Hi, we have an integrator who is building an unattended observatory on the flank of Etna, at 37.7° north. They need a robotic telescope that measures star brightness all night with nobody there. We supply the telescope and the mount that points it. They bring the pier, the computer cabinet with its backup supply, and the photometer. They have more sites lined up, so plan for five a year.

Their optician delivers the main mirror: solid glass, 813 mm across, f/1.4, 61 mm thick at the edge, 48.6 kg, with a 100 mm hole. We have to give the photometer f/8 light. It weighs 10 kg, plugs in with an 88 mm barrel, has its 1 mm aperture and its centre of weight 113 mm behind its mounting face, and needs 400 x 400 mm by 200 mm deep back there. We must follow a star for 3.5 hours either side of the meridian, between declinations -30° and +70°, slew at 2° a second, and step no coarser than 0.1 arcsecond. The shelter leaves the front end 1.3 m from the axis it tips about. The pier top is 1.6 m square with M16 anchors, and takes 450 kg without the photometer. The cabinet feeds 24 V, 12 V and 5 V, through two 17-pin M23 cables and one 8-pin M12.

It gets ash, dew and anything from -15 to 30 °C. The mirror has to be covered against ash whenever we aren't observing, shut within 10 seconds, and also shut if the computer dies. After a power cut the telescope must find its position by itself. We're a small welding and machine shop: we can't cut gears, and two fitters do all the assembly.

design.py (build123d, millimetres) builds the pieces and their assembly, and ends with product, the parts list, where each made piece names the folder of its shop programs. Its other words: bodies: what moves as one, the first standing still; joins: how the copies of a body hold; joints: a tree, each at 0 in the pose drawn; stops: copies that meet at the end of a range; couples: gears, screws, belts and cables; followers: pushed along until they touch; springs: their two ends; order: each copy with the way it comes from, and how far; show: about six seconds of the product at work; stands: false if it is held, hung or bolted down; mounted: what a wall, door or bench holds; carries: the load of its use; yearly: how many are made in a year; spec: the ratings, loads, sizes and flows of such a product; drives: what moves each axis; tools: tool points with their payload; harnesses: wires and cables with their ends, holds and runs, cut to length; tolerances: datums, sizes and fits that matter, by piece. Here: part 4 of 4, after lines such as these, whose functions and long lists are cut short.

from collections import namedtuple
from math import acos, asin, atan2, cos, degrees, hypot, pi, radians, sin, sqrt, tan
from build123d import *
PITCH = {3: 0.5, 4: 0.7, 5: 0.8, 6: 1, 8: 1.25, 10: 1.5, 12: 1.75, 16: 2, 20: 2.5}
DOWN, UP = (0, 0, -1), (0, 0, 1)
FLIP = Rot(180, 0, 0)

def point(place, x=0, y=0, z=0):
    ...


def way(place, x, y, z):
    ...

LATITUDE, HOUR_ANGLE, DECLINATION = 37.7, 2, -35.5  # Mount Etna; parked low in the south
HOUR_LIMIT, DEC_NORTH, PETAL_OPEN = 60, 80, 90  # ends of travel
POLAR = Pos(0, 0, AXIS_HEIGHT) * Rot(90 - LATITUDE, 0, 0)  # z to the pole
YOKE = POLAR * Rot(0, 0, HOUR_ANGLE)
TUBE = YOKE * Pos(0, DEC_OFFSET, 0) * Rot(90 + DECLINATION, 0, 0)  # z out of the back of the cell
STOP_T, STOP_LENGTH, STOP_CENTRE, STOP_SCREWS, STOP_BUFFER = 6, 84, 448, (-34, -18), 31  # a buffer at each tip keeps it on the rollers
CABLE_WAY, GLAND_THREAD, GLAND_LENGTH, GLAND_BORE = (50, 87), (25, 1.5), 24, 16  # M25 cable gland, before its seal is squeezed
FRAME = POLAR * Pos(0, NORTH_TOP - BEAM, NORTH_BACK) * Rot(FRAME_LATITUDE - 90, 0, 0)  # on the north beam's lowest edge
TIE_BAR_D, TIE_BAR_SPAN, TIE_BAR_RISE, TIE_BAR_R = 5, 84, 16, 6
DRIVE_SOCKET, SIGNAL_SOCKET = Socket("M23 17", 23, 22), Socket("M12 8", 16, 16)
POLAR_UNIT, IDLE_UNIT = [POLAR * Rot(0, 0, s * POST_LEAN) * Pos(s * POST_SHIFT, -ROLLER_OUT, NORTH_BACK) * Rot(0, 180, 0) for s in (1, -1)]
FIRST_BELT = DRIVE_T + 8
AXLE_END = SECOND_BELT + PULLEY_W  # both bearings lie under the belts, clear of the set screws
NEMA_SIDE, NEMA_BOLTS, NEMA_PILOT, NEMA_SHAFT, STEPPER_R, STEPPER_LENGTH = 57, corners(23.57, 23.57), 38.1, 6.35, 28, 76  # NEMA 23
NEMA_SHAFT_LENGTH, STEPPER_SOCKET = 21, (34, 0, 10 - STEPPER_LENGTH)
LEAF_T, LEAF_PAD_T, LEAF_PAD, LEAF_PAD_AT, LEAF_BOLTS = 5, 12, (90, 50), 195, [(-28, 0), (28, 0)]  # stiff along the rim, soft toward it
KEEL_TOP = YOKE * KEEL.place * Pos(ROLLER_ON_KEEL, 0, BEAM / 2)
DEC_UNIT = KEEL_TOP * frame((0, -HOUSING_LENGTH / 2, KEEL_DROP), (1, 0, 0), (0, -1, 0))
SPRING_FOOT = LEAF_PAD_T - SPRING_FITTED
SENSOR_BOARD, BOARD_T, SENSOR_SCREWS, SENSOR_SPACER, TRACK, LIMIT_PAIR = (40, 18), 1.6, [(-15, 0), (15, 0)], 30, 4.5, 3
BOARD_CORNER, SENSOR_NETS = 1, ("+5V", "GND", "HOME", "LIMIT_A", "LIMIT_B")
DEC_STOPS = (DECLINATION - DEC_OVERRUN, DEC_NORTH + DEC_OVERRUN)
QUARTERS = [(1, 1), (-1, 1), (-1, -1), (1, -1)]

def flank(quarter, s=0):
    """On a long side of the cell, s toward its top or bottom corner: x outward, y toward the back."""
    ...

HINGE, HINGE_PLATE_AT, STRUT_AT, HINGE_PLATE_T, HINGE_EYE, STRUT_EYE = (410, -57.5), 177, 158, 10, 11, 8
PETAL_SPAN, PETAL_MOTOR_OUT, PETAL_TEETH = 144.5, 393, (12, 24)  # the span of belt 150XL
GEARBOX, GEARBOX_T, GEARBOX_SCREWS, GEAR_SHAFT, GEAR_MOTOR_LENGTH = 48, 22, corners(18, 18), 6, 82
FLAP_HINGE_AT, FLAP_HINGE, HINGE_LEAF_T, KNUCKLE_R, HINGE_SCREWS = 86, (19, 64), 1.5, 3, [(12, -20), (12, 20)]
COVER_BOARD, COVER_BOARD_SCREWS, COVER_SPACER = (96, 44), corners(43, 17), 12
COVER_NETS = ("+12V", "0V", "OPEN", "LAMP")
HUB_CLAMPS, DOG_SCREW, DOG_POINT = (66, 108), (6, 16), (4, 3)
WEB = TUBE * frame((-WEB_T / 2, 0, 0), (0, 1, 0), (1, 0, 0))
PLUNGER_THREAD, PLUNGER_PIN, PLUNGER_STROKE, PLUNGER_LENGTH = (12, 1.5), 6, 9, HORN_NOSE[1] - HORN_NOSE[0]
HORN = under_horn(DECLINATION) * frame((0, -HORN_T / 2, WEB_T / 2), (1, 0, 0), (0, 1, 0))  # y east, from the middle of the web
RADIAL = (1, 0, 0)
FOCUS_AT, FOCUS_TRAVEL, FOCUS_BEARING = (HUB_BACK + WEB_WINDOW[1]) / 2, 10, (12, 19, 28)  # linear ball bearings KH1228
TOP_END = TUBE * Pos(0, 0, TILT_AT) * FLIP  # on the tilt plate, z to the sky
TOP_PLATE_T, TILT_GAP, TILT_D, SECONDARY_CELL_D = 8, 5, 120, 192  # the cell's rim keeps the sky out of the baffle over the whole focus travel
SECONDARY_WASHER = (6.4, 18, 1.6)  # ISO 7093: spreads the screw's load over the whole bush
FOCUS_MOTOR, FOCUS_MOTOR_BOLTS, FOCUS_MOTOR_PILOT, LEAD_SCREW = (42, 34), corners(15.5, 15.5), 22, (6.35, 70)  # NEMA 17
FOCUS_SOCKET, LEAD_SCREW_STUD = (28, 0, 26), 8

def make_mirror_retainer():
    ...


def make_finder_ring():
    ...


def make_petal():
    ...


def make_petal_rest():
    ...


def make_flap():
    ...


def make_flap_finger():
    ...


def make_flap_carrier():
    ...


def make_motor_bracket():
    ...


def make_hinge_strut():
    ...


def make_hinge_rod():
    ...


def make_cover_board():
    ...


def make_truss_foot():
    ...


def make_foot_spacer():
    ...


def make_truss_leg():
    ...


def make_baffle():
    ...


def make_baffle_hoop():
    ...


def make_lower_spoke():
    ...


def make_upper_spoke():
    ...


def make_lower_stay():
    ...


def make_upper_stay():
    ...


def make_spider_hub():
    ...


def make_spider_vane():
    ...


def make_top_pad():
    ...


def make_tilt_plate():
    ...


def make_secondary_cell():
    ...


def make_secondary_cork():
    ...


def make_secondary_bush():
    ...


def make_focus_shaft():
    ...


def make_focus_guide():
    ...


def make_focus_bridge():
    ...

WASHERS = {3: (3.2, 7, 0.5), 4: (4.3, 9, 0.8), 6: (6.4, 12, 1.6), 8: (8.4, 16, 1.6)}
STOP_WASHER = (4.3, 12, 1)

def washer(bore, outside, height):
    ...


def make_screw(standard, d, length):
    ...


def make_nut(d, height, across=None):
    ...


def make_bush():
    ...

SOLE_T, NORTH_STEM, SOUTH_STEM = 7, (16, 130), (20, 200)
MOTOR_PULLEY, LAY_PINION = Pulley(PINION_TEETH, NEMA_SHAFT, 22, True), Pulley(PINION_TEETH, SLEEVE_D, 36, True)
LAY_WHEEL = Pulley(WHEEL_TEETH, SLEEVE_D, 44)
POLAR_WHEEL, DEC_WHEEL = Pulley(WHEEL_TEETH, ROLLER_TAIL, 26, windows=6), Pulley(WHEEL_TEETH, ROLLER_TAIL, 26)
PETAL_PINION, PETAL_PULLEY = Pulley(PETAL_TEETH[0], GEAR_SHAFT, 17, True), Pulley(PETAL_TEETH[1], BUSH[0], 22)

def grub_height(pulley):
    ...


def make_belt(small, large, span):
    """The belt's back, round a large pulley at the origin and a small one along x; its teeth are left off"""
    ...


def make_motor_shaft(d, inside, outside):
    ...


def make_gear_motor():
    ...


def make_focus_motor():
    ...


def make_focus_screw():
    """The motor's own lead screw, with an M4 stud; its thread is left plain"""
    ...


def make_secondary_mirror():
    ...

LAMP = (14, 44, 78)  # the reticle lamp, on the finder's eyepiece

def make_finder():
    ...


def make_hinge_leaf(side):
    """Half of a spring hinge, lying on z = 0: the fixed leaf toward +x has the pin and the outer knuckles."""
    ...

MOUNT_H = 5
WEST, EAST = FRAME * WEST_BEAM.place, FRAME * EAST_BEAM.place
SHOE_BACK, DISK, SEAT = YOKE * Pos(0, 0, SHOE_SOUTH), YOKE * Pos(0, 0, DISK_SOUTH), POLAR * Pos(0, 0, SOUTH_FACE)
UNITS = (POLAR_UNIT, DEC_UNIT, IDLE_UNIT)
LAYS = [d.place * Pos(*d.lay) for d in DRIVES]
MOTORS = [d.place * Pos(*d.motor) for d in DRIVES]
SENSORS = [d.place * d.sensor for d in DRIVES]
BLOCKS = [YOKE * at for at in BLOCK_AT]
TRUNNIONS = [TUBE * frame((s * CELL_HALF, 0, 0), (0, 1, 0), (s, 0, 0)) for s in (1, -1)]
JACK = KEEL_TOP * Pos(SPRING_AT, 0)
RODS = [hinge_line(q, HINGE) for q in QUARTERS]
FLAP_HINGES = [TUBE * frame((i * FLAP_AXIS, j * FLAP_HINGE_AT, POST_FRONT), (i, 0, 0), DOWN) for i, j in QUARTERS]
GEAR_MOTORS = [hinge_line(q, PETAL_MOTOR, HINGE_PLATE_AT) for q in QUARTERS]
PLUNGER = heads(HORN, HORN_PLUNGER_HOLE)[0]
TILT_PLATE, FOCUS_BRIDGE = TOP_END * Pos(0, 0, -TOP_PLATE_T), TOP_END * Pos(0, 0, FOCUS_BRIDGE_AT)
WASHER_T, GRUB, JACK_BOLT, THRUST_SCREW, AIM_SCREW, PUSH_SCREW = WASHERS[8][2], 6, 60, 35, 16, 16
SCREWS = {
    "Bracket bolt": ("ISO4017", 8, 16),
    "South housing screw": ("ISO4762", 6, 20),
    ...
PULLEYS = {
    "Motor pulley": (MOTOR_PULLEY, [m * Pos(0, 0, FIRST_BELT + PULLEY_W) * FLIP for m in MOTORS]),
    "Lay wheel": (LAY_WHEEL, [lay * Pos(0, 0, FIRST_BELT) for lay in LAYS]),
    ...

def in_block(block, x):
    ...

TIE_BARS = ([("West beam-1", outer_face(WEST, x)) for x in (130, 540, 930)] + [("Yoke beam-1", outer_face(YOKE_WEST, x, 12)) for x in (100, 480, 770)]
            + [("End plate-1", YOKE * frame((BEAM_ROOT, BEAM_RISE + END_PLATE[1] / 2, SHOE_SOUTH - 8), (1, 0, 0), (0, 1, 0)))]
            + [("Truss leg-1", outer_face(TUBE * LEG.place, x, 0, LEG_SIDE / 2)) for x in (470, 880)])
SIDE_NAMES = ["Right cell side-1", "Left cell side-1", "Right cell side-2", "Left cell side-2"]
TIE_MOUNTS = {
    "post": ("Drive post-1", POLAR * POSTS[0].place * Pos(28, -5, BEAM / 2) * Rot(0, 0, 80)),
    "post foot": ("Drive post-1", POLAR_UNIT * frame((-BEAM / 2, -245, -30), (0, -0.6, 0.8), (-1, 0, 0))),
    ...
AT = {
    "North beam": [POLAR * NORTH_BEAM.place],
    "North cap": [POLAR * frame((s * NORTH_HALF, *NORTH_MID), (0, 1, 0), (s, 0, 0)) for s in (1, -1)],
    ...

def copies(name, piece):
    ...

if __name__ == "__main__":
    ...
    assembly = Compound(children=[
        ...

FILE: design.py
        *copies("Mirror retainer", make_mirror_retainer()),  # Mirror retainer
        *copies("Retainer screw", make_screw(*SCREWS["Retainer screw"])),  # Retainer screw
        *copies("Finder ring", make_finder_ring()),  # Finder ring
        *copies("Finder ring screw", make_screw(*SCREWS["Finder ring screw"])),  # Finder ring screw
        *copies("Finder aim screw", make_screw(*SCREWS["Finder aim screw"])),  # Finder aim screw
        *copies("Finder", make_finder()),  # Finder
        *copies("Motor bracket", make_motor_bracket()),  # Motor bracket
        *copies("Hinge strut", make_hinge_strut()),  # Hinge strut
        *copies("Motor bracket screw", make_screw(*SCREWS["Motor bracket screw"])),  # Motor bracket screw
        *copies("Strut screw", make_screw(*SCREWS["Strut screw"])),  # Strut screw
        *copies("Hinge bush", make_bush()),  # Hinge bush
        *copies("Hinge rod", make_hinge_rod()),  # Hinge rod
        *copies("Petal rest", make_petal_rest()),  # Petal rest
        *copies("Petal", make_petal()),  # Petal
        *copies("Petal screw", make_screw(*SCREWS["Petal screw"])),  # Petal screw
        *copies("Gear motor", make_gear_motor()),  # Gear motor
        *copies("Gear motor shaft", make_motor_shaft(GEAR_SHAFT, 18, 32)),  # Gear motor shaft
        *copies("Gear motor washer", washer(*WASHERS[3])),  # Gear motor washer
        *copies("Gear motor screw", make_screw(*SCREWS["Gear motor screw"])),  # Gear motor screw
        *copies("Petal belt", make_belt(*PETAL_TEETH, PETAL_SPAN)),  # Petal belt
        *copies("Flap carrier", make_flap_carrier()),  # Flap carrier
        *copies("Flap hinge", make_hinge_leaf(1)),  # Flap hinge
        *copies("Flap hinge leaf", make_hinge_leaf(-1)),  # Flap hinge leaf
        *copies("Flap hinge screw", make_screw(*SCREWS["Flap hinge screw"])),  # Flap hinge screw
        *copies("Flap", make_flap()),  # Flap
        *copies("Flap screw", make_screw(*SCREWS["Flap screw"])),  # Flap screw
        *copies("Flap nut", make_nut(3, 2.4)),  # Flap nut
        *copies("Flap finger", make_flap_finger()),  # Flap finger
        *copies("Flap finger screw", make_screw(*SCREWS["Flap finger screw"])),  # Flap finger screw
        *copies("Cover board", make_cover_board()),  # Cover board
        *copies("Cover board spacer", make_nut(3, COVER_SPACER, 5.5)),  # Cover board spacer
        *copies("Cover board screw", make_screw(*SCREWS["Cover board screw"])),  # Cover board screw
        *copies("Cross bar screw", make_screw(*SCREWS["Cross bar screw"])),  # Cross bar screw
        *copies("Foot spacer", make_foot_spacer()),  # Foot spacer
        *copies("Truss foot", make_truss_foot()),  # Truss foot
        *copies("Truss bolt", make_screw(*SCREWS["Truss bolt"])),  # Truss bolt
        *copies("Truss leg", make_truss_leg()),  # Truss leg
        *copies("Baffle", make_baffle()),  # Baffle
        *copies("Baffle hoop", make_baffle_hoop()),  # Baffle hoop
        *copies("Lower spoke", make_lower_spoke()),  # Lower spoke
        *copies("Upper spoke", make_upper_spoke()),  # Upper spoke
        *copies("Lower stay", make_lower_stay()),  # Lower stay
        *copies("Upper stay", make_upper_stay()),  # Upper stay
        *copies("Spider hub", make_spider_hub()),  # Spider hub
        *copies("Spider vane", make_spider_vane()),  # Spider vane
        *copies("Top pad", make_top_pad()),  # Top pad
        *copies("Top washer", washer(WASHERS[8][0], 24, WASHER_T)),  # Top washer
        *copies("Top screw", make_screw(*SCREWS["Top screw"])),  # Top screw
        *copies("Focus bearing", washer(*FOCUS_BEARING)),  # Focus bearing
        *copies("Focus bridge", make_focus_bridge()),  # Focus bridge
        *copies("Focus motor", make_focus_motor()),  # Focus motor
        *copies("Focus motor screw", make_screw(*SCREWS["Focus motor screw"])),  # Focus motor screw
        *copies("Focus screw", make_focus_screw()),  # Focus screw
        *copies("Focus shaft", make_focus_shaft()),  # Focus shaft
        *copies("Focus guide", make_focus_guide()),  # Focus guide
        *copies("Focus stop washer", washer(*STOP_WASHER)),  # Focus stop washer
        *copies("Focus stop screw", make_screw(*SCREWS["Focus stop screw"])),  # Focus stop screw
        *copies("Tilt plate", make_tilt_plate()),  # Tilt plate
        *copies("Tilt plate screw", make_screw(*SCREWS["Tilt plate screw"])),  # Tilt plate screw
        *copies("Push screw", make_screw(*SCREWS["Push screw"])),  # Push screw
        *copies("Pull screw", make_screw(*SCREWS["Pull screw"])),  # Pull screw
        *copies("Secondary cell", make_secondary_cell()),  # Secondary cell
        *copies("Secondary cork", make_secondary_cork()),  # Secondary cork
        *copies("Secondary mirror", make_secondary_mirror()),  # Secondary mirror
        *copies("Secondary bush", make_secondary_bush()),  # Secondary bush
        *copies("Secondary washer", washer(*SECONDARY_WASHER)),  # Secondary washer
        *copies("Secondary screw", make_screw(*SCREWS["Secondary screw"])),  # Secondary screw
    ])


# ---------------------------------------------------------------- the product

STEEL, SHAFT_STEEL, STAINLESS = "mild steel S235", "steel C45", "stainless steel 303"
ALUMINIUM, SHEET_ALUMINIUM = "aluminium 6061-T6", "aluminium 5052-H32"
YELLOW, BLUE, BLACK, DARK = "#f2c500 paint", "#41699b paint", "#1c1c1e paint", "blackened steel"


def made(material, finish, *names):
    return {name: {"folder": name.lower().replace(" ", "_"), "material": material, "finish": finish} for name in names}


def bought(what, material, finish, grams, *threads):
    return {"bought": what, "material": material, "finish": finish, "grams": grams, **({"threads": list(threads)} if threads else {})}


def thread(male, d, start, end, pitch=None):
    return {"male": male, "d": d, "pitch": pitch or PITCH[d], "from": start, "to": end}


def stock_pulley(size, finish, grams):
    z = grub_height(size)
    return bought(f"timing pulley {size.teeth}XL037, bore {size.bore}" + ", with lightening holes" * (size.windows > 0), "aluminium", finish, grams,
                  thread(False, 4, (size.hub / 2, 0, z), (size.bore / 2, 0, z)))


STEPPER = "stepper motor NEMA 23, 400 steps, 2 A, 1.2 N m, flange tapped M4"
GEAR_MOTOR = "gear motor 12 V 4 W, 5 rpm, 1 N m, with adjustable end switches"
SPRING_HINGE = "self-closing spring hinge 64x38, 0.15 N m"
FOCUS_STEPPER = "non-captive linear stepper motor NEMA 17, 0.5 A, 100 N, lead screw 6.35x1"
SPHERICAL_BEARING = "sealed spherical roller bearing BS2-2206-2RS, 30x62x25"
SEALED_6001, SEALED_6800 = "sealed ball bearing 6001-2RS, 12x28x8", "sealed ball bearing 6800-2RS, 10x19x5"
INDEX_PLUNGER = "spring index plunger M12x1.5 with rest position, pin 6x9"
PIECES = {
    **made(STEEL, YELLOW, "North beam", "North cap", "West beam", "East beam", "South nose", "Drive post", "Idler post", "Post cap", "Cheek",
           "Seat plate", "Socket plate", "Trunnion post", "Top post", "Bottom post", "Right cell side", "Left cell side", "Cross bar", "Hub",
           "West rail", "Short rail", "Long rail", "Pivot bridge", "Inner bridge", "Dec web", "Gusset", "Stop lug", "Petal rest", "Socket tab",
           "Polar guard", "Dec guard"),
    **made(STEEL, BLUE, "North bracket", "South bracket", "Yoke beam", "Keel", "End plate", "South disk", "Block pad", "Keel plate", "Arm pad",
           "Jack boss", "North skin", "South skin", "Stop horn"),
    **made(STEEL, BLACK, "Tie bar", "Truss foot", "Truss leg", "Baffle", "Baffle hoop", "Lower spoke", "Upper spoke", "Lower stay", "Upper stay",
           "Spider hub", "Spider vane"),
    **made(SHAFT_STEEL, DARK, "South housing", "South stub", "Polar housing", "Dec housing", "Bearing cap", "Nose cap", "Dec block", "Trunnion",
           "Thrust disc", "Spring seat", "Roller arm", "Tip stop"),
    **made(STEEL, DARK, "Balance plate"),
    **made("structural steel S355", BLUE, "Horseshoe"),
    **made("stainless steel 420", "stainless steel", "Focus shaft"),
    **made("bearing steel 100Cr6", "steel", "Drive roller", "Idle roller"),
    **made("structural steel S355", "steel", "Dec rim"),
    **made(STEEL, "steel", "Top pad"),
    **made(STEEL, "#5c4026 paint", "Counterweight", "Trim slab"),
    **made(STEEL, "zinc steel", "Rocker", "Flap carrier"),
    **made(STAINLESS, "stainless steel", "Lay axle", "Hinge rod", "Collimation screw", "Pivot collar", "Focus guide"),
    **made(ALUMINIUM, "aluminium", "Axle block", "Lay sleeve", "Trim block", "Mirror sleeve", "Outer triangle", "Inner triangle", "Motor bracket",
           "Hinge strut", "Foot spacer", "Focus bridge"),
    **made(ALUMINIUM, BLACK, "Mirror retainer", "Finder ring", "Polar plate", "Dec plate", "Tilt plate", "Secondary cell"),
    **made(SHEET_ALUMINIUM, "#46484a paint", "Petal"),
    **made(SHEET_ALUMINIUM, "#8d8a88 paint", "Flap"),
    **made("acetal (POM)", "white plastic", "Mirror pad", "Mirror liner"),
    **made("acetal (POM)", "black plastic", "Secondary bush"),
    **made("cork", "cork", "Cork ring", "Edge pad", "Secondary cork"),
    **made("spring steel", "steel", "Preload spring"),
    **made("FR4", "green plastic", "Sensor board", "Cover board"),
    **made("acetal (POM)", "#8d8a88 plastic", "Flap finger"),
    **{name: {"bought": f"{standard} M{d}x{length}"} for name, (standard, d, length) in SCREWS.items()},
    **{name: {"bought": what} for what, names in {
        "ISO7089 M8": ["Bracket washer", "Beam washer", "Balance washer"], "ISO7089 M6": ["Lay washer"], "ISO7089 M4": ["Stepper washer"],
        "ISO7089 M3": ["Gear motor washer"], "ISO4032 M20": ["South foot nut"], "ISO4032 M10": ["Weight nut"], "ISO4032 M8": ["Balance nut"],
        "ISO4032 M5": ["Arm catch nut"], "ISO4032 M3": ["Flap nut"],
        "ISO4035 M16": ["North foot nut"], "ISO4035 M10": ["Jack nut", "Thrust nut"], "ISO4035 M8": ["Spring guide nut"],
        "ISO4035 M6": ["Instrument nut"], "ISO2338 6x50": ["Rocker guide pin", "Housing dowel"], "ISO2338 6x40": ["Beam dowel"],
        "ISO2338 6x24": ["Block dowel"], "ISO2338 6x16": ["Arm dowel"], "ISO2338 4x24": ["Keeper pin"],
        "MAGNET 5x6": ["Magnet"]}.items() for name in names},
    **{f"Roller {part} ring": bought(SEALED_6001, "steel", "steel", grams) for part, grams in (("outer", 16), ("inner", 6))},
    **{f"Lay {part} ring": bought(SEALED_6800, "steel", "steel", grams) for part, grams in (("outer", 4), ("inner", 1.5))},
    **{f"{axis} {part} ring": bought(SPHERICAL_BEARING, "steel", "steel", grams) for axis in ("South", "Dec")
       for part, grams in (("outer", 250), ("inner", 90))},
    "South seal": bought("shaft seal 48x62x8", "rubber NBR", "black rubber", 17),
    "Secondary washer": bought("large washer ISO 7093 M6", "stainless steel", "stainless steel", 2.8),
    "Focus bearing": bought("sealed linear ball bearing KH1228", "steel", "steel", 19),
    "Focus motor": bought(FOCUS_STEPPER, "steel", BLACK, 240, *[thread(False, 3, (*p, 0), (*p, 5)) for p in FOCUS_MOTOR_BOLTS]),
    "Focus screw": bought(FOCUS_STEPPER, "stainless steel", "stainless steel", 17, thread(True, 4, (0, 0, 0), (0, 0, -LEAD_SCREW_STUD))),
    "Stow plunger": bought(INDEX_PLUNGER, "stainless steel", "stainless steel", 18,
                           thread(True, PLUNGER_THREAD[0], (0, 0, 0), (0, 0, -PLUNGER_LENGTH), PLUNGER_THREAD[1])),
    "Stow pin": bought(INDEX_PLUNGER, "stainless steel", "black plastic", 15),
    "Instrument screw": bought("dog-point set screw ISO 4028 M6x16", "steel", DARK, 2.5,
                               thread(True, DOG_SCREW[0], (0, 0, 0), (0, 0, DOG_POINT[1] - DOG_SCREW[1]))),
    **{name: bought(f"flexible NdFeB magnet strip 6x3x{length}", "bonded NdFeB", paint, round(0.09 * length))
       for name, length, paint in (("Polar home strip", 955, BLUE), ("Polar limit strip", 323, BLUE), ("Dec home strip", 299, YELLOW))},
    "Ball joint": bought("spherical plain bearing GE6", "steel", "steel", 4),
    "Lock screw": bought("hollow lock screw M12x6", "steel", DARK, 4, thread(True, 12, (0, 0, 6), (0, 0, 0))),
    "Flap hinge": bought(SPRING_HINGE, "stainless steel", "stainless steel", 22),
    "Flap hinge leaf": bought(SPRING_HINGE, "stainless steel", "stainless steel", 18),
    "Hinge bush": bought("flanged bronze bush 8x10x10", "sintered bronze", "bronze", 3),
    "North foot": bought("swivel levelling foot M16x130", "steel", DARK, 280, thread(True, 16, (0, 0, NORTH_STEM[1]), (0, 0, 4))),
    "South foot": bought("swivel levelling foot M20x200", "steel", DARK, 550, thread(True, 20, (0, 0, SOUTH_STEM[1]), (0, 0, 4))),
    "Stepper": bought(STEPPER, "steel", "#3a3a3c paint", 980, *[thread(False, 4, (*p, 0), (*p, -5)) for p in NEMA_BOLTS]),
    "Stepper shaft": bought(STEPPER, "steel", "steel", 18),
    "Gear motor": bought(GEAR_MOTOR, "steel", "zinc steel", 300, *[thread(False, 3, (*p, 0), (*p, -10)) for p in GEARBOX_SCREWS]),
    "Gear motor shaft": bought(GEAR_MOTOR, "steel", "steel", 12),
    "Motor pulley": stock_pulley(MOTOR_PULLEY, "aluminium", 50),
    "Lay pinion": stock_pulley(LAY_PINION, "aluminium", 40),
    "Lay wheel": stock_pulley(LAY_WHEEL, "#7c1420 paint", 190),
    "Polar wheel": stock_pulley(POLAR_WHEEL, BLACK, 145),
    "Dec wheel": stock_pulley(DEC_WHEEL, BLACK, 180),
    "Petal pinion": stock_pulley(PETAL_PINION, "aluminium", 13),
    "Petal pulley": stock_pulley(PETAL_PULLEY, "aluminium", 45),
    "Motor belt": bought("timing belt 220XL037", "rubber CR", "black rubber", 12),
    "Roller belt": bought("timing belt 210XL037", "rubber CR", "black rubber", 11),
    "Petal belt": bought("steel-corded timing belt 150XL037", "TPU", "black rubber", 8),
    "Primary mirror": bought("solid borosilicate primary mirror, 813 mm f/1.4", "glass", "#252e32 paint", 48600) | {"inside": "chrome"},
    "Secondary mirror": bought("borosilicate secondary mirror, 160 mm, matched to the primary for f/8", "glass", "chrome", 840),
    "Finder": bought("finder telescope 8x50 with lit reticle, LED 2 V 5 mA", "aluminium", "#14161f paint", 650),
    "Feed-through": bought("M23 bulkhead feed-through socket, 17 pins, 9 A", "brass", "nickel", 70,
                           thread(True, DRIVE_SOCKET.d, (0, 0, 0), (0, 0, DRIVE_SOCKET.mouth), 1)),
    "Feed-through nut": bought("panel nut M23x1", "brass", "nickel", 7, thread(False, DRIVE_SOCKET.d, (0, 0, 0), (0, 0, 4), 1)),
    "Photometer socket": bought("M12 bulkhead feed-through socket, 8 pins, 2 A", "brass", "nickel", 30,
                                thread(True, SIGNAL_SOCKET.d, (0, 0, 0), (0, 0, SIGNAL_SOCKET.mouth), 1.5)),
    "Photometer socket nut": bought("panel nut M16x1.5", "brass", "nickel", 3, thread(False, SIGNAL_SOCKET.d, (0, 0, 0), (0, 0, 3), 1.5)),
    "Sensor spacer": bought("hexagon spacer M3x30", "brass", "nickel", 5, thread(False, 3, (0, 0, 0), (0, 0, SENSOR_SPACER))),
    "Cover board spacer": bought("hexagon spacer M3x12", "brass", "nickel", 2, thread(False, 3, (0, 0, 0), (0, 0, COVER_SPACER))),
    "Buffer": bought("rubber buffer 15x12 with M4 stud", "rubber NR", "black rubber", 4, thread(True, 4, (0, 0, 0), (0, 0, -STOP_T))),
    "Cable gland": bought("cable gland M25x1.5", "PA6", "black plastic", 14, thread(True, GLAND_THREAD[0], (0, 0, 0), (0, 0, -8), GLAND_THREAD[1])),
    "Top washer": bought("large washer ISO 7093 M8", "steel", "copper", 5),
    "Focus stop washer": bought("large washer ISO 7093 M4", "stainless steel", "stainless steel", 0.8),
    "Tie mount": bought("self-adhesive cable tie mount 24x24", "PA6", "white plastic", 1.3),
}


def of(name, *numbers):
    """These copies of a piece, or all of them."""
    return [f"{name}-{n}" for n in numbers or range(1, len(AT[name]) + 1)]


def every(*names):
    return [copy for name in names for copy in of(name)]


def batch(k, size):
    """The numbers of the k-th set of so many copies."""
    return range((k - 1) * size + 1, k * size + 1)


def paired(first, second, how):
    """Joins each of the first copies to its share of the second."""
    return [[a, second[k * len(second) // len(first)], how] for k, a in enumerate(first)]


GRUB_OF = {pulley: k + 1 for k, pulley in enumerate(every(*PULLEYS))}
MOUNT = {key: f"Tie mount-{k + 1}" for k, key in enumerate(TIE_MOUNTS)}
AXES = {1: "polar", 2: "declination"}
WHEELS = {1: "Polar wheel-1", 2: "Dec wheel-1"}
HOUSINGS = ["Polar housing-1", "Dec housing-1", "Polar housing-2"]
GUARDS = [("Polar guard", 1, 2), ("Dec guard", 1, 2), ("Polar guard", 3, 4)]
ROLLERS = every("Drive roller", "Idle roller")
CORNER_POSTS = ["Trunnion post-1", "Top post-1", "Trunnion post-2", "Bottom post-1"]
RAILS = ["West rail-1", "West rail-2", "Short rail-1", "Long rail-1", "Short rail-2", "Long rail-2"]
PLATES = every("Outer triangle", "Inner triangle")
FOUR = (1, 2, 3, 4)


def keyed(*pulleys):
    return [copy for pulley in pulleys for copy in (pulley, f"Pulley screw-{GRUB_OF[pulley]}")]


# The roller arm flexes by the rim's runout, and rockers and triangles settle on their ball joints; each counts with its link
# So do the screws that are set once and locked: levelling, preload, end play, collimation, tilt and the finder's aim
BODIES = {
    "base": ["North beam-1"],
    "yoke": every("Horseshoe", "North skin", "South skin", "Yoke beam", "Keel", "End plate", "South disk", "Cable gland", "South stub", "Stub screw",
                  "South inner ring", "Block pad", "Keel plate", "Beam washer", "Beam bolt", "Beam dowel", "Balance plate", "Balance bolt",
                  "Balance washer", "Balance nut", "Trim block", "Trim screw", "Tip stop", "Stop screw", "Polar home strip", "Polar limit strip",
                  "Arm pad", "Roller arm", "Arm bolt", "Arm dowel", "Arm screw", "Spring guide screw", "Spring guide nut", "Arm catch screw",
                  "Arm catch nut", "Preload spring", "Spring seat", "Jack boss", "Jack nut", "Jack bolt", "Stop horn", "Horn bolt", "Stow plunger",
                  "Dec block", "Block screw", "Block dowel", "Dec outer ring", "Thrust disc", "Thrust screw", "Thrust nut", "Dec housing",
                  "Dec guard", "Dec plate", "Dec axle screw")
    + [f"{name}-2" for name in ("Bearing cap", "Lay axle", "Lay washer", "Lay screw", "Stepper", "Motor belt", "Roller belt", "Sensor board")]
    + [copy for name in ("Roller outer ring", "Lay inner ring", "Sensor spacer", "Sensor screw", "Spacer screw") for copy in of(name, 3, 4)]
    + [copy for name in ("Bearing cap screw", "Guard screw", "Plate screw", "Stepper washer", "Stepper screw") for copy in of(name, *batch(2, 4))]
    + of("Buffer", *FOUR),
    "tube": every("Trunnion", "Trunnion bolt", "Dec inner ring", "Trunnion post", "Top post", "Bottom post", "Right cell side", "Left cell side",
                  "Cross bar", "Hub", "West rail", "Short rail", "Long rail", "Pivot bridge", "Inner bridge", "Dec web", "Dec rim", "Gusset",
                  "Counterweight", "Trim slab", "Weight bolt", "Weight nut", "Mirror sleeve", "Hub screw", "Instrument screw", "Collimation screw",
                  "Lock screw", "Rocker guide pin", "Rocker", "Outer triangle", "Inner triangle", "Ball joint", "Pivot collar", "Triangle screw",
                  "Rocker screw", "Keeper pin", "Mirror pad", "Primary mirror", "Cork ring", "Edge pad", "Mirror retainer", "Retainer screw",
                  "Finder ring", "Finder ring screw", "Finder aim screw", "Finder", "Motor bracket", "Hinge strut", "Motor bracket screw",
                  "Strut screw", "Hinge bush", "Gear motor", "Gear motor washer", "Gear motor screw", "Petal belt", "Flap carrier", "Flap hinge",
                  "Flap hinge screw", "Cover board", "Cover board spacer", "Cover board screw", "Cross bar screw", "Foot spacer", "Truss foot",
                  "Truss bolt", "Truss leg", "Baffle", "Baffle hoop", "Lower spoke", "Upper spoke", "Lower stay", "Upper stay", "Spider hub",
                  "Spider vane", "Top pad", "Top washer", "Top screw", "Magnet", "Dec home strip", "Stop lug", "Petal rest", "Socket tab",
                  "Mirror liner", "Instrument nut", "Focus bearing", "Focus bridge", "Focus motor", "Focus motor screw")
    + of("Buffer", *batch(2, 4)) + ["Photometer socket-2", "Photometer socket nut-2"],
    "secondary": every("Focus shaft", "Focus screw", "Focus guide", "Focus stop washer", "Focus stop screw", "Tilt plate", "Tilt plate screw",
                       "Push screw", "Pull screw", "Secondary cell", "Secondary cork", "Secondary mirror", "Secondary bush", "Secondary washer",
                       "Secondary screw"),
    "stow pin": ["Stow pin-1"],
    "idle roller": ["Idle roller-1"] + of("Roller inner ring", 5, 6),
}
for body in ("yoke", "tube"):
    BODIES[body] += [copy for copy, (owner, _) in zip(every("Tie bar", "Tie mount"), TIE_BARS + list(TIE_MOUNTS.values())) if owner in BODIES[body]]
for k, axis in AXES.items():
    BODIES[f"{axis} roller"] = [f"Drive roller-{k}"] + of("Roller inner ring", *batch(k, 2)) + keyed(WHEELS[k])
    BODIES[f"{axis} layshaft"] = [f"Lay sleeve-{k}"] + of("Lay outer ring", *batch(k, 2)) + keyed(f"Lay wheel-{k}", f"Lay pinion-{k}")
    BODIES[f"{axis} rotor"] = [f"Stepper shaft-{k}"] + keyed(f"Motor pulley-{k}")
for k in FOUR:
    BODIES[f"petal {k}"] = [f"Hinge rod-{k}", f"Petal-{k}"] + of("Petal screw", *batch(k, 4)) + keyed(f"Petal pulley-{k}")
    BODIES[f"petal {k} rotor"] = [f"Gear motor shaft-{k}"] + keyed(f"Petal pinion-{k}")
    BODIES[f"flap {k}"] = ([f"Flap-{k}", f"Flap hinge leaf-{k}", f"Flap finger-{k}"]
                           + [copy for name in ("Flap screw", "Flap nut", "Flap finger screw") for copy in of(name, *batch(k, 2))])

# All welds are MIG or TIG fillets, made before the paint
JOINS = (
    paired(every("North cap", "West beam", "East beam", "Drive post", "Idler post"), of("North beam"), "weld")
    + paired(every("West beam", "East beam"), of("South nose"), "weld") + paired(of("Post cap"), every("Drive post", "Idler post"), "weld")
    + paired(of("Cheek"), every("West beam", "East beam"), "weld") + paired(of("Cheek"), of("Seat plate"), "weld")
    + paired(of("Socket plate"), of("West beam"), "weld")
    + paired(every("Yoke beam", "Keel"), of("End plate"), "weld") + paired(every("Yoke beam", "Keel"), of("South disk"), "weld")
    + paired(every("Arm pad", "Jack boss"), of("Keel"), "weld")
    + paired(SIDE_NAMES, CORNER_POSTS, "weld") + paired(SIDE_NAMES, CORNER_POSTS[1:] + CORNER_POSTS[:1], "weld")
    + paired(SIDE_NAMES[::3], of("Cross bar"), "weld")
    + paired(RAILS, of("Hub"), "weld") + paired(RAILS, ["Cross bar-1"] + SIDE_NAMES[1:3], "weld") + paired(RAILS, of("Pivot bridge"), "weld")
    + paired(RAILS, of("Inner bridge"), "weld")
    + paired(every("Top post", "Bottom post", "Dec rim", "Gusset"), of("Dec web"), "weld") + paired(of("Gusset"), SIDE_NAMES, "weld")
    + [join for name in ("Truss foot", "Lower spoke", "Upper spoke", "Upper stay", "Spider vane", "Top pad")
       for join in paired(of(name), of("Truss leg"), "weld")]
    + paired(every("Baffle hoop", "Lower stay", "Upper stay"), of("Baffle"), "weld")
    + paired(every("Lower spoke", "Upper spoke"), of("Baffle hoop"), "weld")
    + paired(of("Lower stay"), of("Lower spoke"), "weld") + paired(of("Spider vane"), of("Spider hub"), "weld")
    + paired(of("Edge pad"), CORNER_POSTS, "glue") + paired(of("Tie bar"), [owner for owner, _ in TIE_BARS], "weld")
    + paired(every("North skin", "South skin"), of("Horseshoe"), "weld") + paired(of("Stop lug"), of("Dec web"), "weld")
    + paired(of("Petal rest"), CORNER_POSTS[1::2], "weld") + paired(of("Socket tab"), of("Cross bar"), "weld")
    + paired(of("Tie mount"), [owner for owner, _ in TIE_MOUNTS.values()], "glue") + paired(of("Cork ring"), of("Mirror retainer"), "glue")
    + paired(every("Magnet", "Dec home strip"), of("Dec web"), "glue")
    + paired(every("Polar home strip", "Polar limit strip"), of("South skin"), "glue")
    + paired(every("South outer ring", "South seal"), of("South housing"), "press") + paired(of("Dec inner ring"), of("Trunnion"), "press")
    + paired(of("Block dowel"), of("Horseshoe"), "press") + paired(of("Beam dowel"), of("End plate", 1, 2), "press")
    + paired(of("Housing dowel"), of("Post cap"), "press") + paired(of("Arm dowel"), of("Arm pad"), "press")
    + paired(of("Roller inner ring"), ROLLERS, "press") + paired(of("Lay outer ring"), of("Lay sleeve"), "press")
    + paired(of("Focus bearing"), of("Spider hub"), "press")
    + paired(of("Ball joint"), PLATES + of("Rocker"), "press") + paired(of("Mirror pad"), PLATES, "press")
    + paired(of("Keeper pin"), of("Rocker"), "press") + paired(of("Rocker guide pin"), of("Pivot bridge"), "press")
    + paired(of("Hinge bush"), [f"{name}-{k}" for k in FOUR for name in ("Motor bracket", "Hinge strut")], "press")
)


def hinge(name, on, moves, place, span=None):
    return {"name": name, "type": "hinge", "on": on, "moves": moves, "at": point(place), "axis": way(place, *UP), **({"range": span} if span else {})}


def slide(name, on, moves, place, span):
    return hinge(name, on, moves, place, span) | {"type": "slide"}


def stop(joint, at, *between):
    return {"joint": joint, "at": at, "between": list(between)}


DEC_RANGE = [a - DECLINATION for a in DEC_STOPS]
JOINTS = [hinge("polar", "base", "yoke", AT["South inner ring"][0], [-HOUR_LIMIT - HOUR_ANGLE, HOUR_LIMIT - HOUR_ANGLE]),
          hinge("declination", "yoke", "tube", TUBE * Rot(0, 90, 0), DEC_RANGE),
          slide("focus", "tube", "secondary", TOP_END, [-FOCUS_TRAVEL, FOCUS_TRAVEL]),
          slide("stow pin", "yoke", "stow pin", PLUNGER * FLIP, [0, PLUNGER_STROKE]) | {"holds_by": ["Stow plunger-1", "Stow pin-1"]},
          hinge("idle roller", "base", "idle roller", IDLE_UNIT)]
END_STOPS = ([stop("declination", at, f"Stop lug-{k}", f"Buffer-{2 + k}") for k, at in enumerate(DEC_RANGE, 1)]
             + [stop("focus", -FOCUS_TRAVEL, "Focus stop washer-1", "Focus bridge-1"), stop("focus", FOCUS_TRAVEL, "Focus guide-1", "Focus bridge-1")]
             + [stop("stow pin", at, "Stow pin-1", "Stow plunger-1") for at in (0, PLUNGER_STROKE)]
             + [stop(f"petal {k}", 0, f"Petal-{k}", f"Buffer-{4 + k}") for k in FOUR])
COUPLES = [{"follows": "idle roller", "drive": "polar", "between": ["Idle roller-1", "Horseshoe-1"], "friction": True}]
for (k, axis), on, rim in zip(AXES.items(), ("base", "yoke"), ("Horseshoe-1", "Dec rim-1")):
    JOINTS += [hinge(f"{axis} {part}", on, f"{axis} {part}", places[k - 1])
               for part, places in (("roller", UNITS), ("layshaft", LAYS), ("rotor", MOTORS))]
    COUPLES += [{"follows": f"{axis} roller", "drive": axis, "between": [f"Drive roller-{k}", rim], "friction": True},
                {"follows": f"{axis} layshaft", "drive": f"{axis} roller", "between": [f"Lay pinion-{k}", WHEELS[k]], "belt": f"Roller belt-{k}"},
                {"follows": f"{axis} rotor", "drive": f"{axis} layshaft", "between": [f"Motor pulley-{k}", f"Lay wheel-{k}"],
                 "belt": f"Motor belt-{k}"}]
for k, (i, j) in zip(FOUR, QUARTERS):
    JOINTS += [hinge(f"petal {k}", "tube", f"petal {k}", flank((i, j)) * Pos(*HINGE), [0, PETAL_OPEN]),
               hinge(f"petal {k} rotor", "tube", f"petal {k} rotor", GEAR_MOTORS[k - 1]),
               hinge(f"flap {k}", "tube", f"flap {k}", FLAP_HINGES[k - 1] * Pos(0, 0, KNUCKLE_R) * Rot(-90, 0, 0), [0, PETAL_OPEN])]
    COUPLES += [{"follows": f"petal {k} rotor", "drive": f"petal {k}", "between": [f"Petal pinion-{k}", f"Petal pulley-{k}"],
                 "belt": f"Petal belt-{k}"}]


def place_of(copy):
    name, _, number = copy.rpartition("-")
    return AT[name][int(number) - 1]


def put(what, place, direction=UP, travel=100):
    return [{"put": [what] if isinstance(what, str) else what, "from": way(place, *direction), "travel": travel}]


def fit(name, *numbers, by=UP, travel=40):
    """Puts these copies, each from the same side in its own frame; screws come from beyond their length."""
    travel = SCREWS[name][2] + 5 if name in SCREWS else travel
    sides = {}
    for copy in of(name, *numbers):
        sides.setdefault(tuple(round(v, 6) + 0 for v in way(place_of(copy), *by)), []).append(copy)
    return [{"put": alike, "from": side, "travel": travel} for side, alike in sides.items()]


def one_by_one(name, **how):
    return [step for number in range(1, len(AT[name]) + 1) for step in fit(name, number, **how)]


def lead(what, *moves):
    """Puts a copy by several straight moves, given from its place outward, each as (frame, direction, distance)."""
    return [{"put": [what], "path": [tuple(Vector(way(place, *direction)) * distance) for place, direction, distance in moves]}]


def aside(name, first, *steps):
    return [{"group": name, "steps": [{"put": [first]}] + [step for part in steps for step in part]}]


def pulley_on(pulley, by=UP):
    return put(pulley, place_of(pulley), by, 50) + fit("Pulley screw", GRUB_OF[pulley])


def belt_on(belt):
    return [{"put": [belt], "in_place": "wound"}]


def rings(kind, number):
    return [f"{kind} outer ring-{number}", f"{kind} inner ring-{number}"]


def roller_steps(k, name, *steps):
    """The bearings are pressed on the roller, and slide into the housing with it."""
    unit = UNITS[k - 1]
    return (aside(f"roller {k}", ROLLERS[k - 1], put(rings("Roller", 2 * k - 1), unit, DOWN, 20), put(rings("Roller", 2 * k), unit, UP, 60))
            + aside(name, HOUSINGS[k - 1], put(f"@roller {k}", unit), fit("Bearing cap", k), fit("Bearing cap screw", *batch(k, 4)),
                    fit(*GUARDS[k - 1]), fit("Guard screw", *batch(k, 4)), *steps))

def gearing_steps(k, axle_fixing):
    unit, wheel, pinion = UNITS[k - 1], f"Lay wheel-{k}", f"Lay pinion-{k}"
    over_the_axle = (unit, UP, AXLE_END - FIRST_BELT + 1), (unit, (-1, 1, 0), 200)
    return (lead(f"Lay axle-{k}", *over_the_axle) + axle_fixing
            + aside(f"{AXES[k]} layshaft", f"Lay sleeve-{k}", put(rings("Lay", 2 * k - 1), unit, DOWN, 20), put(rings("Lay", 2 * k), unit, UP, 25),
                    pulley_on(wheel), pulley_on(pinion))
            + lead(f"@{AXES[k]} layshaft", *over_the_axle)
            + lead(f"Lay washer-{k}", *over_the_axle) + fit("Lay screw", k) + pulley_on(WHEELS[k], DOWN))


def motor_steps(k):
    return (put([f"Stepper-{k}", f"Stepper shaft-{k}"], UNITS[k - 1], DOWN, 40) + fit("Stepper washer", *batch(k, 4), travel=10)
            + fit("Stepper screw", *batch(k, 4)) + pulley_on(f"Motor pulley-{k}", DOWN) + belt_on(f"Motor belt-{k}") + belt_on(f"Roller belt-{k}"))


def sensor_steps(k, *moves):
    return (aside(f"{AXES[k]} sensor", f"Sensor board-{k}", fit("Sensor spacer", *batch(k, 2)), fit("Sensor screw", *batch(k, 2)))
            + lead(f"@{AXES[k]} sensor", *moves) + fit("Spacer screw", *batch(k, 2)))


def flotation_steps(k):
    numbers = (2 * k - 1, 2 * k, 6 + k)
    steps = fit("Ball joint", 9 + k) + fit("Keeper pin", *batch(k, 3)) + fit("Collimation screw", k) + fit("Rocker screw", k)
    for n in numbers:
        steps += put(f"Pivot collar-{n}", TUBE, DOWN, 20) + put(f"@triangle {n}", TUBE, DOWN, 30) + fit("Triangle screw", n)
    built = [step for n in numbers for step in aside(f"triangle {n}", PLATES[n - 1], fit("Ball joint", n), fit("Mirror pad", *batch(n, 3), by=DOWN))]
    return built + aside(f"flotation {k}", f"Rocker-{k}", steps)


def petal_steps(k):
    rod = RODS[k - 1]
    return (aside(f"strut {k}", f"Hinge strut-{k}", fit("Hinge bush", 2 * k, by=DOWN))
            + aside(f"petal {k}", f"Motor bracket-{k}", fit("Hinge bush", 2 * k - 1, by=DOWN),
                    put([f"Gear motor-{k}", f"Gear motor shaft-{k}"], rod, DOWN, 40), fit("Gear motor washer", *batch(k, 4)),
                    fit("Gear motor screw", *batch(k, 4)), put(f"Hinge rod-{k}", rod, DOWN, 40), put(f"@strut {k}", rod, DOWN, 20),
                    pulley_on(f"Petal pinion-{k}"), pulley_on(f"Petal pulley-{k}"), belt_on(f"Petal belt-{k}"),
                    put(f"Petal-{k}", flank(QUARTERS[k - 1]), (-1, 0, 0), 30), fit("Petal screw", *batch(k, 4))))


def flap_steps(k):
    return (aside(f"flap {k}", f"Flap-{k}", put([f"Flap hinge leaf-{k}", f"Flap hinge-{k}"], TUBE, UP, 20), fit("Flap screw", *batch(k, 2)),
                  fit("Flap nut", *batch(k, 2)), fit("Flap finger", k, by=SIDEWAYS), fit("Flap finger screw", *batch(k, 2)))
            + put(f"@flap {k}", TUBE, DOWN, 30) + fit("Flap hinge screw", *batch(k, 2)))


def block_steps(k):
    block = in_block(BLOCKS[k - 1], 0)
    return aside(f"block {k}", f"Dec block-{k}", put(f"Thrust disc-{k}", block, DOWN, 50), fit("Thrust screw", k), fit("Thrust nut", k))


SIDEWAYS = (0, 1, 0)
MOUNTS, ON_LEG = range(1, len(TIE_MOUNTS) + 1), list(TIE_MOUNTS).index("leg") + 1
ON_MOUNTING = [n for n in MOUNTS if f"Tie mount-{n}" not in BODIES["tube"]]
ON_CELL = [n for n in MOUNTS if n not in (*ON_MOUNTING, ON_LEG)]
ORDER = (
    # The base is welded, levelled and bolted down, and takes the south bearing
    aside("base frame", "North beam-1", fit("North cap"), put(every("Drive post", "Idler post"), POLAR, SIDEWAYS), fit("Post cap"),
          put(every("West beam", "East beam"), FRAME, SIDEWAYS),
          put("South nose-1", FRAME, SIDEWAYS), put(of("Cheek"), FRAME), fit("Seat plate"), fit("Socket plate", by=RADIAL), fit("Tie bar", 1, 2, 3))
    + [{"put": ["@base frame"]}]
    + fit("North foot nut") + fit("North foot", by=DOWN, travel=100) + fit("South foot", by=DOWN, travel=210) + fit("South foot nut", travel=130)
    + fit("North bracket", by=RADIAL, travel=80) + fit("South bracket", by=RADIAL, travel=80) + fit("Bracket washer") + fit("Bracket bolt")
    + fit("Feed-through", by=DOWN, travel=24) + fit("Feed-through nut") + fit("Photometer socket", 1, by=DOWN) + fit("Photometer socket nut", 1)
    + fit("South housing") + fit("South housing screw") + put(rings("South", 1), SEAT) + fit("South seal")
    # The yoke is built on trestles, lowered along the polar axis, and hangs on the hoist until the rollers are in
    + aside("yoke frame", "South disk-1", put("Keel-1", YOKE), put(of("Yoke beam"), YOKE), fit("End plate"), fit("Arm pad"),
            fit("Jack boss", by=DOWN), fit("Tie bar", 4, 5, 6, 7))
    + aside("horseshoe", "Horseshoe-1", fit("North skin"), fit("South skin", by=DOWN))
    + aside("yoke", "@yoke frame", fit("South stub"), fit("Stub screw"), fit("Cable gland"), put("@horseshoe", YOKE), fit("Beam dowel", travel=50),
            fit("Block dowel"), put(every("Block pad", "Keel plate"), YOKE), fit("Beam washer"), fit("Beam bolt"), fit("Balance plate"),
            fit("Balance bolt"), fit("Balance washer"), fit("Balance nut"), fit("Tip stop"), fit("Stop screw"), fit("Buffer", 1, 2),
            put(every("Polar home strip", "Polar limit strip"), YOKE, DOWN, 20))
    + put("@yoke", POLAR, UP, 60)
    # Both rollers go under the horseshoe, and the polar drive on the west one
    + roller_steps(1, "drive roller") + put("@drive roller", POLAR_UNIT, (-1, 0, 0))
    + roller_steps(3, "idle roller", fit("Nose cap"), fit("Nose cap screw")) + put("@idle roller", IDLE_UNIT, RADIAL)
    + fit("Housing bolt") + fit("Housing dowel", travel=60)
    + lead("Polar plate-1", (POLAR_UNIT, UP, 45), (POLAR_UNIT, (-1, 0, 0), 250), (POLAR, RADIAL, 300))
    + [step for n in FOUR for step in fit("Plate screw", n)]
    + fit("Post screw") + sensor_steps(1, (POLAR_UNIT, SIDEWAYS, 300)) + gearing_steps(1, fit("Axle block") + fit("Polar axle screw"))
    + motor_steps(1)
    # The declination drive goes on the keel, its spring still slack
    + roller_steps(2, "declination drive", fit("Roller arm", by=DOWN), fit("Arm screw"), fit("Spring guide screw"), fit("Spring guide nut"),
                   fit("Dec plate", travel=50), fit("Plate screw", *batch(2, 4)), gearing_steps(2, fit("Dec axle screw")))
    + fit("Jack nut") + fit("Jack bolt") + fit("Spring seat", travel=60) + fit("Preload spring", travel=60)
    + lead("@declination drive", (KEEL_TOP, UP, 10), (YOKE, SIDEWAYS, 500)) + fit("Arm bolt") + fit("Arm dowel")
    + fit("Arm catch nut", by=SIDEWAYS) + fit("Arm catch screw") + motor_steps(2)
    # The cell takes bearings, mirror and covers on the bench, and is then set on the horseshoe
    + aside("cell frame", "Hub-1", put(RAILS, TUBE), put(every("Pivot bridge", "Inner bridge"), TUBE), put("Cross bar-1", TUBE),
            put(SIDE_NAMES, TUBE), put(CORNER_POSTS, TUBE, DOWN),
            put("Dec web-1", TUBE), put("Dec rim-1", TUBE), one_by_one("Gusset", by=(1, 1, 0), travel=200), put(of("Stop lug"), WEB, DOWN),
            fit("Petal rest", by=DOWN), put("Socket tab-1", TUBE))
    + aside("truss", "Baffle-1", put("Baffle hoop-1", TUBE), put("Baffle hoop-2", TUBE, DOWN), fit("Lower spoke"), fit("Upper spoke"),
            fit("Lower stay"), fit("Truss leg"), fit("Upper stay"),
            fit("Spider vane"), fit("Spider hub", by=RADIAL, travel=70), fit("Truss foot"), fit("Top pad"), fit("Tie bar", 8, 9))
    + [step for k in (1, 2, 3) for step in flotation_steps(k)] + [step for k in FOUR for step in petal_steps(k)] + block_steps(1) + block_steps(2)
    + aside("cover board", "Cover board-1", fit("Cover board spacer", by=DOWN), fit("Cover board screw"))
    + aside("cell", "@cell frame", fit("Tie mount", *ON_CELL, travel=8), put("@cover board", TUBE), put(of("Cross bar screw"), TUBE, (-1, 0, 0), 60),
            fit("Magnet"), fit("Dec home strip"), fit("Photometer socket", 2, by=DOWN), fit("Photometer socket nut", 2), fit("Buffer", *batch(2, 4)),
            fit("Trunnion"), fit("Trunnion bolt"), *[put(rings("Dec", k), t) + put(f"@block {k}", t) for k, t in enumerate(TRUNNIONS, 1)],
            put("Mirror sleeve-1", TUBE, DOWN), put(of("Hub screw"), TUBE, UP, 120), put("Mirror liner-1", TUBE, DOWN),
            fit("Rocker guide pin", by=DOWN), put([f"@flotation {k}" for k in (1, 2, 3)], TUBE, DOWN), fit("Lock screw"),
            fit("Edge pad"), fit("Instrument screw"), fit("Instrument nut"), put("Primary mirror-1", TUBE, DOWN, 120), put("Cork ring-1", TUBE, DOWN),
            put("Mirror retainer-1", TUBE, DOWN), fit("Retainer screw"), fit("Flap carrier", by=DOWN),
            *[put(f"@petal {k}", flank(q), RADIAL, 400) for k, q in zip(FOUR, QUARTERS)], one_by_one("Motor bracket screw"), fit("Strut screw"))
    + fit("Tie mount", *ON_MOUNTING, travel=8) + put("@cell", YOKE, UP, 500) + fit("Block screw")
    + sensor_steps(2, (SENSORS[1], SIDEWAYS, 40))
    + aside("stop horn", "Stop horn-1", fit("Buffer", 3, 4), put(["Stow plunger-1", "Stow pin-1"], PLUNGER, UP, 30))
    + put("@stop horn", HORN, SIDEWAYS) + fit("Horn bolt")
    # With the stow pin in, flaps, truss, secondary and finder come next, and the weights that balance both axes last
    + [step for k in FOUR for step in flap_steps(k)]
    + one_by_one("Foot spacer", by=DOWN) + lead("@truss", (TUBE, DOWN, 30), (YOKE, DOWN, 100), (YOKE, SIDEWAYS, 700)) + fit("Truss bolt")
    + fit("Tie mount", ON_LEG, travel=8) + put("Focus bearing-2", TOP_END) + put("Focus bearing-1", TOP_END)
    + aside("secondary cell", "Secondary cell-1", fit("Secondary cork"), fit("Secondary mirror"), fit("Secondary bush"), fit("Secondary washer"),
            fit("Secondary screw"))
    + aside("secondary", "Tilt plate-1", fit("Focus shaft"), fit("Focus guide"), fit("Tilt plate screw"), put("@secondary cell", TUBE),
            fit("Pull screw"), fit("Push screw"))
    + aside("focus drive", "Focus bridge-1", put(["Focus motor-1", "Focus screw-1"], TOP_END), fit("Focus motor screw"))
    + lead("@secondary", (TUBE, UP, 200), (TOP_END, (1, -1, 0), 400)) + put("@focus drive", TOP_END)
    + fit("Focus stop washer") + fit("Focus stop screw") + fit("Top washer") + fit("Top screw")
    + fit("Finder ring", by=SIDEWAYS) + fit("Finder ring screw") + fit("Finder", travel=200) + fit("Finder aim screw")
    + one_by_one("Counterweight") + one_by_one("Trim slab") + fit("Weight bolt") + fit("Weight nut") + fit("Trim block") + fit("Trim screw")
)


def tied(key, bundle):
    place = TIE_MOUNTS[key][1]
    return {"tie": MOUNT[key], "at": point(place, 0, 0, MOUNT_H + bundle / 2), "along": way(place, *RADIAL)}


def laced(number, bundle):
    place = TIE_BARS[number - 1][1]
    return {"tie": f"Tie bar-{number}", "at": point(place, 0, 0, TIE_BAR_RISE + (TIE_BAR_D + bundle) / 2), "along": way(place, *RADIAL)}


def own_lead(copy, at, out):
    return {"on": copy, "by": "lead", "at": point(place_of(copy), *at), "out": way(place_of(copy), *out)}


def motor_plug(copy, kind, at, out, row):
    return own_lead(copy, at, out) | {"by": kind, "row": way(place_of(copy), *row)}


def plug(copy, socket, keyed):
    return motor_plug(copy, socket.kind, (0, 0, socket.mouth), UP, RADIAL) | {"keyed": keyed, "fitted_in_place": True}


def along(place, *points):
    return [point(place, *at) for at in points]


def axis_ends(k):
    return {"motor": motor_plug(f"Stepper-{k}", "Micro-Fit 2x2", STEPPER_SOCKET, RADIAL, UP),
            "sensor": {"board": f"Sensor board-{k}", "ref": "J1", "fitted_in_place": True}}


def cable(kind, d, start, first_pin, nets, colours, amps, end="socket"):
    cores = [[net, str(k + 1), str(first_pin + k), colour, load] for k, (net, colour, load) in enumerate(zip(nets, colours.split(), amps))]
    return {"kind": kind, "d": d, "from": start, "to": end, "cores": cores}


def pair(plus, minus, start, end, wire, amps, crossed=False):
    red, black = (2, 1) if crossed else (1, 2)
    return [[plus, f"{start}.1", f"{end}.{red}", f"{wire} red", amps], [minus, f"{start}.2", f"{end}.{black}", f"{wire} black", amps]]


MIRRORED = (2, 4)  # these motors face the other way, so their leads are crossed and all four petals open together


def petal_harness(name, west, east):
    """Along the front of the cell's west side to its motor, and on round the corner post to the east one."""
    j = QUARTERS[west - 1][1]
    near, middle, far, beyond = *[f"side {west} {where}" for where in ("near", "middle", "far")], f"side {east} far"
    ends = {f"J{k}": {"board": "Cover board-1", "ref": f"J{k}", "keyed": "numbered; all four carry the same supply"} for k in (west, east)}
    first = f"cross bar {west}"
    runs = [[f"J{k}", 90, first] for k in (west, east)]
    runs += [[first, 105, *along(TUBE, (315, j * 140, 43)), near, 81, middle, 136, far, 322, *along(TUBE, (0, j * 398, 43)), beyond],
             [middle, 126, *along(TUBE, (238, j * 290, 48)), f"M{west}"],
             [beyond, 160, *along(TUBE, (-200, j * 295, 40), (-230, j * 305, 62)), f"M{east}"]]
    ends |= {f"M{k}": motor_plug(f"Gear motor-{k}", "JST XH 2", (0, 0, -GEAR_MOTOR_LENGTH), DOWN, RADIAL) | {"after": "Strut screw-8"}
             for k in (west, east)}
    return {"name": name, "after": "Mirror liner-1", "ends": ends,
            "holds": {key: tied(key, 5) for key in (first, near, middle, far, beyond)}, "runs": [{"via": run, "cover": "sleeve"} for run in runs],
            "wires": [wire for k in (west, east) for wire in pair(f"PETAL{k}", "RETURN", f"J{k}", f"M{k}", "AWG24", 0.35, k in MIRRORED)]}


# The controller stands in a cabinet of its own, and reaches the mount through the three feed-throughs on the base.
# 24 V, 5 A: two microstep drivers, 2 A a phase -> pins 1 to 4 of each socket -> screened 4 x 0.5 -> polar and declination stepper.
# 5 V, 0.1 A: pins 5 and 6 -> 5 x 0.14 -> each sensor board; home and both limits return on pins 7 to 9 to the computer's card.
# 12 V, limited to 2 A: pins 10 and 11 of the yoke's socket -> 4 x 0.34 -> cover board -> relay and 0.5 A fuses -> four gear motors, 0.33 A each.
# Pin 12 opens the petals, pin 13 lights the finder's reticle (5 mA). Screens end on the plugs' shells, which earth the frame.
# The cabinet measures this rail: each motor's current ends at its end switch, so 0 A after the run means that all four petals have arrived.
# 24 V: a third driver, 0.5 A a phase -> pins 14 to 17 of the yoke's socket -> 4 x 0.14 -> focus motor, which is homed on its stop at half current.
# The cabinet's stop button cuts all three drivers and the covers' rail. A limit blocks only its own axis, and only the steps away from home,
# whose side the home input always tells: so the computer backs off a limit, and finds home after a slip or a power cut, with nobody there.
# The axes have no brakes or encoders: steps are counted from the end of the home strip.
PHASES = ("A+", "A-", "B+", "B-")
MOTOR_CABLE = cable("4x0.5 screened robot cable", 6.2, "motor", 1, PHASES, "black green red blue", [2] * 4)
SENSOR_CABLE = cable("5x0.14 robot cable", 4.2, "sensor", 5, SENSOR_NETS, "brown white green yellow grey", [0.03] * 5)
COVER_CABLE = cable("4x0.34 robot cable", 5.1, "cover", 10, COVER_NETS, "brown blue black white", [1.4, 1.4, 0.01, 0.01])
FOCUS_CABLE = cable("4x0.14 robot cable", 3.9, "focus", 14, [f"FOCUS_{phase}" for phase in PHASES], "black green red blue", [0.5] * 4)
PHOTOMETER_NETS = ("HEAD_12V", "HEAD_0V", "COUNT+", "COUNT-", "TX+", "TX-", "RX+", "RX-")
PHOTOMETER_CABLE = cable("8x0.14 screened twisted-pair robot cable", 5.4, "photometer", 1, PHOTOMETER_NETS,
                         "brown white green yellow grey pink blue red", [0.5] * 2 + [0.02] * 6, "signal")
AXIS_BUNDLE, TUBE_BUNDLE, YOKE_BUNDLE = 11, 11.1, 14.2
POLAR_HARNESS = {
    "name": "Polar",
    "ends": axis_ends(1) | {"socket": plug("Feed-through-2", DRIVE_SOCKET, "keyway at 20 degrees")},
    "holds": {"post": tied("post", SENSOR_CABLE["d"]), "post foot": tied("post foot", AXIS_BUNDLE)},
    "runs": [["sensor", 180, *along(POLAR_UNIT, (75, -5, -12), (62, -35, -55), (40, -55, -85)), "post", 228,
              *along(POLAR_UNIT, (-45, -105, -86), (-48, -185, -76)), "post foot"],
             ["motor", 97, "post foot"],
             {"via": ["post foot", 405, *along(WEST, (125, -60, 140), (226, -92, 110), (216, -94, 30)), "socket"], "cover": "braid"}],
    "cables": [MOTOR_CABLE, SENSOR_CABLE],
}
YOKE_HARNESS = {
    "name": "Yoke",
    "ends": axis_ends(2) | {"cover": {"board": "Cover board-1", "ref": "J5", "fitted_in_place": True},
                            "focus": motor_plug("Focus motor-1", "JST XH 4", FOCUS_SOCKET, RADIAL, SIDEWAYS) | {"fitted_in_place": True},
                            "photometer": plug("Photometer socket-2", SIGNAL_SOCKET, "A-coded"),
                            "signal": plug("Photometer socket-1", SIGNAL_SOCKET, "A-coded"),
                            "socket": plug("Feed-through-1", DRIVE_SOCKET, "keyway at 0 degrees")},
    "holds": {"gland": {"by": "Cable gland-1", "at": point(AT["Cable gland"][0], 0, 0, GLAND_LENGTH / 2), "along": way(YOKE, *DOWN)},
              "bridge": {"tie": "Focus bridge-1", "at": point(FOCUS_BRIDGE, 85, 0, TOP_PLATE_T + FOCUS_CABLE["d"] / 2), "along": way(TUBE, *RADIAL)},
              **{key: tied(key, FOCUS_CABLE["d"]) for key in ("post side", "leg")},
              **{key: tied(key, TUBE_BUNDLE) for key in ("west post", "throat", "yoke north", "yoke south")},
              **{key: tied(key, AXIS_BUNDLE) for key in ("keel north", "keel south")}, "west beam": tied("west beam", YOKE_BUNDLE),
              **{f"bar {n}": laced(n, bundle) for bars, bundle in (((2, 3), YOKE_BUNDLE), ((4, 5), TUBE_BUNDLE), ((8, 9), FOCUS_CABLE["d"]))
                 for n in bars}},
    "runs": [["cover", 235, *along(TUBE, (385, -50, 42), (425, -76, 36), (452, -56, 50)), "west post"],
             ["photometer", 205, *along(TUBE, (405, -70, 116), (445, -78, 102), (462, -48, 78)), "west post"],
             ["focus", 63, "bridge", 265, *along(TUBE, (135, -24, -1100), (180, -14, -1050)), "bar 9", 411, "bar 8", 381, "leg", 220,
              *along(TUBE, (436, -42, -108), (446, -74, -52)), "post side", 115, *along(TUBE, (442, -60, 44), (455, -42, 66)), "west post"],
             {"via": ["west post", 340, *along(YOKE, (459, 60, 115), (461, 158, 75)), "throat"], "cover": "braid"},
             {"via": ["throat", 225, *along(YOKE, (490, 115, -115)), "bar 4", 381, "bar 5", 252, *along(YOKE, (250, 70, -600)), "yoke north", 42,
                      "yoke south", 170, "gland"], "cover": "braid"},
             ["sensor", 180, *along(DEC_UNIT, (82, 0, -8), (115, -55, 4)), "keel north"],
             ["motor", 204, *along(DEC_UNIT, (100, -125, -5)), "keel north"],
             {"via": ["keel north", 322, "keel south", 350, *along(YOKE, (54, -85, -735), (45, 0, -735), (48, 72, -760)), "gland"], "cover": "braid"},
             {"via": ["gland", 520, *along(POLAR, (85, 115, -945), (175, 85, -975), (225, -30, -940)), "bar 3", 391, "bar 2", 172, "west beam"],
              "cover": "braid"},
             {"via": ["west beam", 238, "socket"], "cover": "braid"},
             ["west beam", 275, "signal"]],
    "cables": [MOTOR_CABLE, SENSOR_CABLE, COVER_CABLE, FOCUS_CABLE, PHOTOMETER_CABLE],
}
UPPER_HARNESS, LOWER_HARNESS = petal_harness("Upper petals", 1, 2), petal_harness("Lower petals", 4, 3)
UPPER_HARNESS["ends"] |= {"J6": {"board": "Cover board-1", "ref": "J6"}, "lamp": own_lead("Finder-1", LAMP, RADIAL) | {"after": "Finder-1"}}
UPPER_HARNESS["runs"] += [{"via": run, "cover": "sleeve"}
                          for run in (["J6", 90, "cross bar 1"], ["side 1 far", 266, *along(TUBE, (85, 410, 40), (62, 500, 60)), "lamp"])]
UPPER_HARNESS["wires"] += pair("RETICLE", "0V", "J6", "lamp", "AWG26", 0.01)

# Both main drives are rated at the slip of their rollers, with a friction of 0.1: 1400 N at least on a radius of 610, 450 N at least on 470.
# The steppers give more: 1.2 N m through 368 to 1 and 284 to 1. One of 256 microsteps is 0.034 and 0.045 arcseconds.
# Weight and payload ask about 9 and 3 N m; without power the steppers' usual detent of 0.068 N m holds 25 and 19.
COVERS = {f"petal {k}": PETAL_OPEN for k in FOUR}
product = {
    "name": "APT-80 automatic photoelectric telescope on its horseshoe mount",
    "yearly": 5,
    "pieces": PIECES,
    "bodies": BODIES,
    "joins": JOINS,
    "joints": JOINTS,
    "stops": END_STOPS,
    "couples": COUPLES,
    # Each flap's spring is part of its bought hinge, and is not drawn
    "followers": [{"joint": f"flap {k}", "between": [f"Flap finger-{k}", f"Petal-{k}"], "toward": -1} for k in FOUR],
    "drives": [{"joint": "polar", "by": ["Stepper-1", "Stepper shaft-1"], "rated": 85, "peak": 100, "speed": 2},
               {"joint": "declination", "by": ["Stepper-2", "Stepper shaft-2"], "rated": 21, "peak": 24, "speed": 2},
               {"joint": "focus", "by": ["Focus motor-1", "Focus screw-1"], "rated": 100, "peak": 100, "speed": 1}]
    + [{"joint": f"petal {k}", "by": [f"Gear motor-{k}", f"Gear motor shaft-{k}"], "rated": 1.9, "peak": 2, "speed": 15} for k in FOUR],
    "tools": [{"on": "Hub-1", "at": point(TUBE, 0, 0, FOCUS_AT), "payload_kg": 10}],
    # The spring works between the keel and the roller arm, which both count as yoke
    "springs": [{"copy": "Preload spring-1", "from": ["yoke", point(JACK, 0, 0, SPRING_FOOT)], "to": ["yoke", point(JACK, 0, 0, LEAF_PAD_T)]}],
    "harnesses": [POLAR_HARNESS, YOKE_HARNESS, UPPER_HARNESS, LOWER_HARNESS],
    "order": ORDER,
    # The rollers' dowel holes are made through both pieces at the trial assembly, once each roller runs parallel to its track
    "tolerances": {"together": [["Polar housing", "Post cap"], ["Roller arm", "Arm pad"]]},
    "show": [{"move": {"declination": 60}, "seconds": 1}, {"move": COVERS, "seconds": 0.9},
             {"move": {"polar": 45, "declination": 85, "focus": -8}, "seconds": 1.2}, {"move": {"focus": 4}, "seconds": 0.6},
             {"move": {"polar": -45}, "seconds": 1.8, "steady": True},
             {"move": {"polar": 0, "declination": 0, "focus": 0, **dict.fromkeys(COVERS, 0)}, "seconds": 1.4}],
    "carries": [{"on": ["Hub-1"], "newtons": 100}],
    "stands": False,
    "mounted": every("North bracket", "South bracket"),
    "spec": {"grams": 390000, "volts": 24},
}
